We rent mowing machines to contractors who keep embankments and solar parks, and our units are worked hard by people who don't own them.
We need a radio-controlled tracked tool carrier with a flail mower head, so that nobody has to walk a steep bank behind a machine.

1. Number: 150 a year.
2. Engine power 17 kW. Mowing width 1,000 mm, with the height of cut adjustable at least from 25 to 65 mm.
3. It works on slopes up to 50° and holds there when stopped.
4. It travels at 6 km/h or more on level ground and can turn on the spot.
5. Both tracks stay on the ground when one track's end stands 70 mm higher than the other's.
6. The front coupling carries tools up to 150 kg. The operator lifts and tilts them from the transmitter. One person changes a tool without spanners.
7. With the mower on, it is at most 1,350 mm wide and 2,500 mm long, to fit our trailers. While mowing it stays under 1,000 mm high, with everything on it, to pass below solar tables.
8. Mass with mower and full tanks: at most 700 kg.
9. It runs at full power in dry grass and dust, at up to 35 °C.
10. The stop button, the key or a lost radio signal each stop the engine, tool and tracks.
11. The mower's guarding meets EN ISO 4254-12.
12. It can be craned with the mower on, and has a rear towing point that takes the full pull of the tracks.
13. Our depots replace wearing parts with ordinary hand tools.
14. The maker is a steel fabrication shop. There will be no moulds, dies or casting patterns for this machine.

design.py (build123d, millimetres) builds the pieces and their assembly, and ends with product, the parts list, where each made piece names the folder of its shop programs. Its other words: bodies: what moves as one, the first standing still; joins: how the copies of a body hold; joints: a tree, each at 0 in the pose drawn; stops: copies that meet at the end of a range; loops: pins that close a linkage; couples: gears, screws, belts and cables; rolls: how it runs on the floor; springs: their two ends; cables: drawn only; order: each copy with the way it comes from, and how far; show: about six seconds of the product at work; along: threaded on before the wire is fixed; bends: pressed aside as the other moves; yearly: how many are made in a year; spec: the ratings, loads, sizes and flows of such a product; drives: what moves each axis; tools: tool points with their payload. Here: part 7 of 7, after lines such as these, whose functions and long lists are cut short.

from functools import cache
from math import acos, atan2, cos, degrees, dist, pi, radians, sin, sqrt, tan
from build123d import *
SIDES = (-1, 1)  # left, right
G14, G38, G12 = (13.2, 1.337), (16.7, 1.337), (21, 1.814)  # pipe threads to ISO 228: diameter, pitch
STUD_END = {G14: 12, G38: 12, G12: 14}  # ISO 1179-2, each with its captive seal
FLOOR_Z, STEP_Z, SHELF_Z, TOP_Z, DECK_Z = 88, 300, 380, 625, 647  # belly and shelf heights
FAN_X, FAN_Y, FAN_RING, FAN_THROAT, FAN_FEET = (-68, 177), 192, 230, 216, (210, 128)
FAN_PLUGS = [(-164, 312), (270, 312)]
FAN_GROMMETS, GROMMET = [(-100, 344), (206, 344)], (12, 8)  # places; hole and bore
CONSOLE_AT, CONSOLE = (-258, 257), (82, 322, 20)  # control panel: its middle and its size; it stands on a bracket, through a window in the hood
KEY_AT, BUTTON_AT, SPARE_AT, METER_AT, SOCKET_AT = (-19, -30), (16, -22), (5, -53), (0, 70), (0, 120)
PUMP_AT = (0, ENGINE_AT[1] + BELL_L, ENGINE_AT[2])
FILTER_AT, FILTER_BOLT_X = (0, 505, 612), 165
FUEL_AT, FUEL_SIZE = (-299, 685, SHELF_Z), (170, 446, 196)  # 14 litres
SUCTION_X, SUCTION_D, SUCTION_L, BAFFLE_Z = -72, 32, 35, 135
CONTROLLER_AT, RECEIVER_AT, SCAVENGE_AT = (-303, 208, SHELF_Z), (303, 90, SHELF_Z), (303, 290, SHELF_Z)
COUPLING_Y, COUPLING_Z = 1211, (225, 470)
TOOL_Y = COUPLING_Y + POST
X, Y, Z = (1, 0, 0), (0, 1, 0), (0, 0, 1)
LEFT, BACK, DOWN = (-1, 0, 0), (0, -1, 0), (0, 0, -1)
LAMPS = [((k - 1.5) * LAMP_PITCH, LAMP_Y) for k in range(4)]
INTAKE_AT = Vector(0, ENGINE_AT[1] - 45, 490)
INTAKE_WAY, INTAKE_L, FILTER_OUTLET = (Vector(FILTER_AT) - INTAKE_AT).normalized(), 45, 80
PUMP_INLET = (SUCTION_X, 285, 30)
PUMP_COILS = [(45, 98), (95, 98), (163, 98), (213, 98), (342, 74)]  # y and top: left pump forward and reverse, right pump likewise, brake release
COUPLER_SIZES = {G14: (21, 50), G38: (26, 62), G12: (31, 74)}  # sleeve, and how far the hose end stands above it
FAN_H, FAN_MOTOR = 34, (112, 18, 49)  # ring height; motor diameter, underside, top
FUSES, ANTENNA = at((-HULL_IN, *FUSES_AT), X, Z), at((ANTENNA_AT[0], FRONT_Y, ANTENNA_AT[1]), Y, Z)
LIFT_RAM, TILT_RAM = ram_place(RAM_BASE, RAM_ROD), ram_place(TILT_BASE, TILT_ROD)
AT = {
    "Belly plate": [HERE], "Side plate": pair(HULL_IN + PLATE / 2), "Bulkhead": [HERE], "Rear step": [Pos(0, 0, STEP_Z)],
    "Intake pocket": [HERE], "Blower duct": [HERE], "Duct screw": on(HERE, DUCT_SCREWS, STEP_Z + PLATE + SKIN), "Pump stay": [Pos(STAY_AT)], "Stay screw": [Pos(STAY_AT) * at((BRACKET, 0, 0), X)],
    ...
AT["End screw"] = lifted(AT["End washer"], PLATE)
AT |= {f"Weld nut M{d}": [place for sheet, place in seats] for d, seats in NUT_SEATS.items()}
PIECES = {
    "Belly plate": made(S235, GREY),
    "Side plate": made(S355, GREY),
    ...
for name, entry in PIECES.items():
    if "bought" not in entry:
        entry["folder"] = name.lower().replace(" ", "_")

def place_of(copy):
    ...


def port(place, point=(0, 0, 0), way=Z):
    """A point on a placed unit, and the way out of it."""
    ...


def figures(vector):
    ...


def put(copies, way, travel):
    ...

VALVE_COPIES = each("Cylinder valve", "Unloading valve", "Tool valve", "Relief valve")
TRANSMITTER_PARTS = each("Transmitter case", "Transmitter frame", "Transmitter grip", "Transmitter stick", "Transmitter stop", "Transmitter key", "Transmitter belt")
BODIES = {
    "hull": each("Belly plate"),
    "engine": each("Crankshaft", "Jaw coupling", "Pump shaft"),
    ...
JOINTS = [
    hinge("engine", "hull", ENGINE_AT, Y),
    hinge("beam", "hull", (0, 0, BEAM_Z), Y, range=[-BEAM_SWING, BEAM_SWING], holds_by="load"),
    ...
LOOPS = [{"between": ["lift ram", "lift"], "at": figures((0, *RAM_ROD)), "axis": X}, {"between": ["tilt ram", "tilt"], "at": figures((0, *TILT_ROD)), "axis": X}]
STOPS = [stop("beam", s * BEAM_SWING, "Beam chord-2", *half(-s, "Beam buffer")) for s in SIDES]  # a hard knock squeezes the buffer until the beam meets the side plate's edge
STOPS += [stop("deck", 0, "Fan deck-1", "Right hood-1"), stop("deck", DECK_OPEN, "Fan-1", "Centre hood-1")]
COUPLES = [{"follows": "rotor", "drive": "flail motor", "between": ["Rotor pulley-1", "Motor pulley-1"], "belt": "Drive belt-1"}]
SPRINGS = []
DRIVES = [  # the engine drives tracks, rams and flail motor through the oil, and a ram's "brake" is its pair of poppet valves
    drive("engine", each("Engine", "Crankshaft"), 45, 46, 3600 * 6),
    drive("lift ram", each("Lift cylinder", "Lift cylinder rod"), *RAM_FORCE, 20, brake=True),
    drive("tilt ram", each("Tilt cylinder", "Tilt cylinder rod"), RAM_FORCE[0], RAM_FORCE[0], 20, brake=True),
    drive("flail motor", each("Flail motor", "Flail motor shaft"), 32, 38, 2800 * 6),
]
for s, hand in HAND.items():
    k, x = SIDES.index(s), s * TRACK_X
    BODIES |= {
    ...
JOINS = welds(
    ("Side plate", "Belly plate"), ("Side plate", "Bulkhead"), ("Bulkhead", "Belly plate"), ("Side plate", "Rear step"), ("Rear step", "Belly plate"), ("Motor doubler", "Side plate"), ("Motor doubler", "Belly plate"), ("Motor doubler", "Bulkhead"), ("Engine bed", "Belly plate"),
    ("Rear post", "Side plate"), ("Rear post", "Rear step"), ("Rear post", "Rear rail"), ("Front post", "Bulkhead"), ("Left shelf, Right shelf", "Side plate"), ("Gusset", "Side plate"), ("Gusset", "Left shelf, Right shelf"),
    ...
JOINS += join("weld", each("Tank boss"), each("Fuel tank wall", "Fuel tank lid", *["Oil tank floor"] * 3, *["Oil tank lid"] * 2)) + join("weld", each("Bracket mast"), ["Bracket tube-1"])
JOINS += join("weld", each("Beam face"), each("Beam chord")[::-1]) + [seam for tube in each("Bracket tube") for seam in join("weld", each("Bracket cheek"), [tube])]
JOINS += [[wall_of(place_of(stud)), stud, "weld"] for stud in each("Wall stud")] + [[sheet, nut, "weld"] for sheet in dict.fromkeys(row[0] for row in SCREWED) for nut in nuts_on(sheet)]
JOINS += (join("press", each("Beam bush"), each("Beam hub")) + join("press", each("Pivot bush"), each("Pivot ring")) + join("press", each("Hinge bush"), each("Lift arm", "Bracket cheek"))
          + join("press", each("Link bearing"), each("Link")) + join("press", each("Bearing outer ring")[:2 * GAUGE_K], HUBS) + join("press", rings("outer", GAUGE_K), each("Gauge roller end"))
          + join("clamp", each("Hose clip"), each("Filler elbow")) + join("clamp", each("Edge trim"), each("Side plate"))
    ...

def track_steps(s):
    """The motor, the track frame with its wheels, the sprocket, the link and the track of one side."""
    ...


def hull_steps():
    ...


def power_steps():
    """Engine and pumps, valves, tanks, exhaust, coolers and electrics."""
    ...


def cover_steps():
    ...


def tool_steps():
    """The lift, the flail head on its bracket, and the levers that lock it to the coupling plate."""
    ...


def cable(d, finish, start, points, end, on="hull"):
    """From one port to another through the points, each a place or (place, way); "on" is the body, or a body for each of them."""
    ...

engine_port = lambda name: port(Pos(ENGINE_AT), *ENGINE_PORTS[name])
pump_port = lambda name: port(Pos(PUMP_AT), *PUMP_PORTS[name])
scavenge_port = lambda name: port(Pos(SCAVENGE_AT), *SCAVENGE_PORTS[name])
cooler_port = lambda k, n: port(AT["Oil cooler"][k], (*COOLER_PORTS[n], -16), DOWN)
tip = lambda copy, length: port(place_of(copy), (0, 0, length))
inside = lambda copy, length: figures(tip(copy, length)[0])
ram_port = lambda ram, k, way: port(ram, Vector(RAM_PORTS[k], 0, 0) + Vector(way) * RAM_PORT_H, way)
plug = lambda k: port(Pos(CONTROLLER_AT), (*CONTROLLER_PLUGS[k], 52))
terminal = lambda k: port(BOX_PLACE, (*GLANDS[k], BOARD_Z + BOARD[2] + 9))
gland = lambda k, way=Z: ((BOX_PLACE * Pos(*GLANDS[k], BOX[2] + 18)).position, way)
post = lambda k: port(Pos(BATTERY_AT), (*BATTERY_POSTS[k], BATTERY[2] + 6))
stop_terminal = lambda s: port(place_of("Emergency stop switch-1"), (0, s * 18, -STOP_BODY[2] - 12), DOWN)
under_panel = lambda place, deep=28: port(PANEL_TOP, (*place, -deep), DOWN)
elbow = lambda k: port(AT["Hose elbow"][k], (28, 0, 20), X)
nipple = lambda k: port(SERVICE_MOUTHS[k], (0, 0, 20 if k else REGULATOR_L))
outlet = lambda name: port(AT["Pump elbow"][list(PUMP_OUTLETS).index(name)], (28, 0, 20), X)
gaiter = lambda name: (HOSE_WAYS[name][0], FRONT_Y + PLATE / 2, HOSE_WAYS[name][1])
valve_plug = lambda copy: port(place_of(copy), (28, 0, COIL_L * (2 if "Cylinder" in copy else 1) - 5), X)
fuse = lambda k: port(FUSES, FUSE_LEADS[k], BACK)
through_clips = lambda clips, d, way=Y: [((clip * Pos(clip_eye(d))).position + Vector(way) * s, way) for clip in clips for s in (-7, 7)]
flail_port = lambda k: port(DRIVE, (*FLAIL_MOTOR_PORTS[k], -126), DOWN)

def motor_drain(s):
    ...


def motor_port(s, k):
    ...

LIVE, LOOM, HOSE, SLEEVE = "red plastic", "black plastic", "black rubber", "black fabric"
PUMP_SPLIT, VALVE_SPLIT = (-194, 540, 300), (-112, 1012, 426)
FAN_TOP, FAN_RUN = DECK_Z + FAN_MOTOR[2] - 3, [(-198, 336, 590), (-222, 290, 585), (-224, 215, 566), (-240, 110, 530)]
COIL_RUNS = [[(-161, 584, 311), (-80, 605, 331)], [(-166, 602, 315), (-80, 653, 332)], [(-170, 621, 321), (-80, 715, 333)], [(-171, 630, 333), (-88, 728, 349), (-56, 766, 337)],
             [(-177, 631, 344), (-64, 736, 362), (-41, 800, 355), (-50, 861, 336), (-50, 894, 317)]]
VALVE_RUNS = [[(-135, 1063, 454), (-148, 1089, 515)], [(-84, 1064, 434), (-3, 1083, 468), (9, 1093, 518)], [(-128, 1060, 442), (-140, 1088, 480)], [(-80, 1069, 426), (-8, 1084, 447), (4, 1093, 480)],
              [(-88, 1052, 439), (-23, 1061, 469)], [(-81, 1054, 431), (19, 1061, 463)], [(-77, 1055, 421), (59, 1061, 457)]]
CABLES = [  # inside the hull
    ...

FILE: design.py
    cable(7, LIVE, engine_port("charge"), [(-140, 178, 390), (-180, 128, 412)], fuse(3)),
    cable(7, LIVE, fuse(2), [(-183, 133, 444), (-176, 192, 479), (-228, 198, 529), (-229, 211, 598), (-227, 265, 612)], post(0)),
    cable(6, LIVE, stop_terminal(-1), [(-248, 129, 537), (-218, 126, 504), (-197, 109, 490)], fuse(0)),
    cable(6, LIVE, fuse(1), [(-207, 123, 466), (-244, 132, 481), (-297, 93, 509), (-331, 64, 493), gland(0, DOWN)], terminal(0)),
    cable(6, LOOM, post(1), [(-291, 386, 601), (-347, 259, 579), (-348, 141, 546), (-322, 73, 515), gland(1, DOWN)], terminal(1)),
    cable(7, LOOM, terminal(4), [gland(4), (-354, 148, 498), (-353, 214, 521), (-318, 240, 539), (-286, 235, 571)], under_panel(KEY_AT)),
    *[cable(3, LOOM, under_panel(KEY_AT), [(CONSOLE_AT[0] + (KEY_AT[0] + u) / 2, CONSOLE_AT[1] + (KEY_AT[1] + v) / 2, 596)], under_panel((u, v), deep))
      for (u, v), deep in ((BUTTON_AT, 28), *((lamp, 28) for lamp in LAMPS), (METER_AT, 30), (SOCKET_AT, 28))],
    cable(3, LOOM, port(place_of("Fuel gauge-1"), (0, -22, 16), BACK), [(-300, 440, 606), (-296, 310, 598)], under_panel(LAMPS[0])),
    cable(7, LOOM, terminal(5), [gland(5), (-332, 166, 496)], plug(0)),
    cable(7, LOOM, terminal(6), [gland(6), (-275, 145, 500), (-244, 184, 517), (-207, 224, 519), (-132, 292, 525)], engine_port("plug")),
    cable(5, LOOM, plug(2), [(-268, 216, 478), (-207, 238, 500), (-131, 277, 505)], engine_port("speed")),
    cable(6, LOOM, plug(1), [(-290, 183, 491), (-237, 156, 493), (-206, 146, 493), (0, 116, 500), (205, 112, 506), (251, 101, 487)], port(Pos(RECEIVER_AT), (-35, 0, 56))),
    cable(5, LOOM, port(Pos(RECEIVER_AT), (0, 20, 56)), [(290, 132, 510), (236, 300, 546), (220, 375, 554), *through_clips(AT["Lead clip"], 5), (217, 780, 587), (225, 871, 564), (271, 900, 507)], port(ANTENNA, (0, 0, -10), DOWN)),
    cable(5, LOOM, terminal(7), [gland(7), (-242, 125, 482), (-202, 128, 486), (0, 112, 475), (204, 133, 483), (283, 191, 509)], scavenge_port("plug")),
    cable(12, LOOM, plug(3), [(-240, 185, 478), (-210, 140, 470), (-194, 112, 365), *through_clips(AT["Loom clip"][:2], 12)], (PUMP_SPLIT, BACK)),
    *[cable(4, LOOM, (PUMP_SPLIT, Y), run, port(Pos(PUMP_AT), (-26, y, z - 12), LEFT)) for (y, z), run in zip(PUMP_COILS, COIL_RUNS)],
    cable(12, LOOM, (PUMP_SPLIT, Y), [*through_clips(AT["Loom clip"][2:3], 12), (-163, 815, 288), (-103, 891, 260), gaiter("loom"), (-105, 969, 302), *through_clips(AT["Loom clip"][3:], 12, Z), (-107, 974, 412)], (VALVE_SPLIT, BACK)),
    *[cable(4, LOOM, (VALVE_SPLIT, Y), run, valve_plug(copy)) for copy, run in zip(VALVE_COPIES, VALVE_RUNS)],
    cable(58, HOSE, (INTAKE_AT + INTAKE_WAY * INTAKE_L, INTAKE_WAY), [], (Vector(FILTER_AT) - INTAKE_WAY * FILTER_OUTLET, -INTAKE_WAY)),
    cable(42, HOSE, tip("Suction stub-1", SUCTION_L / 2), [], port(Pos(PUMP_AT), PUMP_INLET)),
    cable(14, HOSE, pump_port("case drain"), [(-104, 749, 283), (-131, 747, 303)], tip("Hose nipple-1", 20)),
    cable(19, HOSE, outlet("left A"), [(-92, 751, 248), (-110, 852, 242), gaiter("left A")], motor_port(-1, 1)),
    cable(19, HOSE, outlet("left B"), [(-83, 761, 213), (-85, 855, 214), gaiter("left B")], motor_port(-1, 0)),
    cable(19, HOSE, outlet("right A"), [(83, 856, 273), gaiter("right A")], motor_port(1, 0)),
    cable(19, HOSE, outlet("right B"), [(105, 875, 222), gaiter("right B")], motor_port(1, 1)),
    cable(9, HOSE, pump_port("left brake"), [(-23, 974, 235), (-51, 995, 241), (-117, 987, 249), (-159, 999, 216)], motor_port(-1, 2)),
    cable(9, HOSE, pump_port("right brake"), [(24, 978, 235), (53, 996, 239), (117, 994, 236), (154, 1003, 212)], motor_port(1, 2)),
    *[cable(9, HOSE, pump_port(name), [(s * 42, 816, 119), (s * 57, 889, 170), gaiter(name), (s * 40, 1003, 198), (s * 41, 1058, 161)], motor_drain(s)) for s, name in zip(SIDES, ("left drain", "right drain"))],
    cable(19, HOSE, outlet("tool"), [gaiter("tool"), (114, 996, 302), (118, 1012, 355)], elbow(0)),
    cable(20, HOSE, elbow(1), [(139, 1018, 376), (138, 993, 324), gaiter("tool return"), (171, 796, 289), (173, 651, 215), *through_clips(AT["Hose P-clip"][1::-1], 20, BACK), (187, 176, 167), (179, 145, 240), (164, 187, 397)], cooler_port(1, 1)),
    cable(20, HOSE, cooler_port(1, 0), [(88, 137, 469), (14, 139, 437), (-59, 140, 469)], cooler_port(0, 1)),
    cable(20, HOSE, cooler_port(0, 0), [(-141, 190, 466), (-190, 380, 515), *through_clips(AT["Hose P-clip"][2:], 20), ((-159, 517, 505), (0.75, 0.6, -0.24))], tip("Return filter-1", 94)),
    cable(10, HOSE, pump_port("service"), [(-19, 977, 275), (-28, 993, 309), (-60, 974, 384)], nipple(2)),
    cable(12, HOSE, nipple(3), [(-88, 1025, 368), (-122, 1011, 311), (gaiter("service return"), BACK), (-134, 921, 294), (-135, 904, 310)], tip("Hose nipple-2", 20)),
    *[cable(10, HOSE, nipple(k), [bend], ram_port(LIFT_RAM, k, Z), ["hull", "hull", "lift barrel"]) for k, bend in enumerate(((-67, 964, 311), (-26, 1008, 355)))],
    cable(8, HOSE, port(place_of("Fuel pick-up-1"), (0, 0, -STUD_END[G12]), DOWN), [(-255, 650, 414)], ((FUEL_AT[0], FUEL_AT[1] + 40, SHELF_Z + 8), BACK)),  # limp: its weight follows the fuel on a slope
    cable(14, SLEEVE, port(place_of("Fuel pick-up-1"), (28, 0, 20), X), [(-177, 577, 432), *through_clips(AT["Fuel clip"], 14, BACK), (-162, 373, 550), (-110, 345, 497)], engine_port("fuel")),  # in a fire sleeve, along the cool wall
    cable(12, HOSE, engine_port("sump"), [(166, 279, 185), (177, 234, 288), (175, 250, 403)], scavenge_port("in")),
    cable(12, HOSE, scavenge_port("out"), [(150, 318, 506)], engine_port("oil")),
]
for k, s in enumerate(SIDES):  # each fan: over its guard to the plug, then through the deck, past the hinge and to the relay box
    x, (px, py), (gx, gy) = FAN_X[k], FAN_PLUGS[k], FAN_GROMMETS[k]
    CABLES += [cable(5, LOOM, ((x + s * (FAN_MOTOR[0] / 2 - 1), FAN_Y + 22, FAN_TOP - 1), (s, 0.2, 0)), [(x + s * 104, FAN_Y + 40, FAN_TOP - 1), (px + s * 40, py - 46, DECK_Z + 30), (px + s * 39, py - 10, DECK_Z + 13)], ((px + s * 20, py, DECK_Z + 9), (s, 0, 0)), "deck"),
               cable(5, LOOM, ((px - s * 20, py, DECK_Z + 9), (-s, 0, 0)), [(gx + s * 14, gy - 21, DECK_Z + 20), (gx + s * 3, gy - 6, DECK_Z + 14), ((gx, gy, DECK_Z - 1), DOWN), (gx - 26, gy + 6 * s, 610), *([(-150, 356, 598)] if s > 0 else []),
                                                                             *((u, v, w + 3 * s) for u, v, w in FAN_RUN), (gland(2 + k)[0].X + 4, 64, 490), gland(2 + k, DOWN)], terminal(2 + k), ["deck"] * 4 + ["hull"] * (8 + k))]
THIN_LOOPS = [[(-96, 997, 711), (-126, 1022, 728), (-190, 1106, 698), (-214, 1224, 606), (-130, 1330, 528)], [(-58, 998, 712), (-92, 1030, 730), (-160, 1126, 704), (-182, 1276, 626), (-115, 1395, 505)]]
CABLES += [cable(11, HOSE, tip(f"Small hose end-{k + 1}", COUPLER_SIZES[G14][1]), loop, ram_port(TILT_RAM, k, Y), ["hull"] * 4 + ["lift"] * 2 + ["tilt barrel"]) for k, loop in enumerate(THIN_LOOPS)]
SLEEVE_RUN = [(58, 998, 768), (75, 1048, 846), (104, 1121, 864), (146, 1205, 813), (214, 1284, 640), (268, 1340, 540)]  # the three tool hoses share a sleeve
for copy, size, d, k, aside, first, low in (("Drain hose end-1", G38, 14, 2, -20, (30, 1001, 774), (279, 1421, 320)), ("Large hose end-1", G12, 19, 0, -2, (49, 999, 779), (284, 1406, 277)),
                                            ("Large hose end-2", G12, 19, 1, 19, (81, 1001, 797), (295, 1461, 275))):
    run = [first, *((x + aside, y - aside / 3, z) for x, y, z in SLEEVE_RUN[1:]), low]
    CABLES += [cable(d, HOSE, tip(copy, COUPLER_SIZES[size][1]), run, flail_port(k), ["hull"] * 4 + ["lift"] * 3 + ["tilt"] * 2)]
CABLES += [cable(58, SLEEVE, (SLEEVE_RUN[0], (0.1, 0.3, 1)), SLEEVE_RUN[1:-1], (SLEEVE_RUN[-1], (-0.3, -0.35, 0.9)), ["hull"] * 3 + ["lift"] * 3)]

product = {
    "name": "Radio-controlled tracked tool carrier with flail mower",
    "yearly": 150,
    "pieces": PIECES, "bodies": BODIES, "joins": JOINS, "joints": JOINTS, "stops": STOPS, "loops": LOOPS, "couples": COUPLES, "springs": SPRINGS, "drives": DRIVES, "cables": CABLES,
    "bends": [["Hitch clip-1", "Hitch pin-1"]],
    "tools": [{"on": "Coupling plate-1", "at": [0, TOOL_Y, COUPLING_Z[1]], "payload_kg": 150}],
    "rolls": {"along": Y, "wheels": [["gauge roller", "Gauge roller tube-1"]]},
    "order": hull_steps() + track_steps(-1) + track_steps(1) + power_steps() + cover_steps() + tool_steps() + put(TRANSMITTER_PARTS, Z, 200),
    "show": [
        {"move": {"lift ram": 45, "engine": 720, "left fan": 720, "right fan": 720}, "seconds": 1.2},
        {"move": {"tilt ram": -25}, "seconds": 0.8},
        {"move": {"lift ram": 0, "tilt ram": 0, "flail motor": 720}, "seconds": 1.2},
        {"move": {"roll": 1440, "left sprocket": 720, "right sprocket": 720, "flail motor": 3600, "engine": 3600, "left fan": 3600, "right fan": 3600}, "seconds": 3, "steady": True},
    ],
    "spec": {
        "grams": 540000,
        "volts": 12, "rpm": 3600,
        "flows": [{"of": "hydraulic oil", "bar": 0.35, "in": inside("Return filter-1", 90), "out": inside("Suction stub-1", SUCTION_L / 2 - 4), "bore": 10},
                  {"of": "hydraulic oil", "bar": 10, "in": inside("Large hose end-2", 70), "out": figures(elbow(1)[0] - elbow(1)[1] * 4), "bore": 10},
                  {"of": "hydraulic oil", "bar": 2, "in": inside("Drain hose end-1", 58), "out": inside("Service nipple-3", 16), "bore": 4}],
        "loads": [{"on": "Hitch pin-1", "newtons": 7000, "way": BACK}],  # the tracks' full pull
    },
}
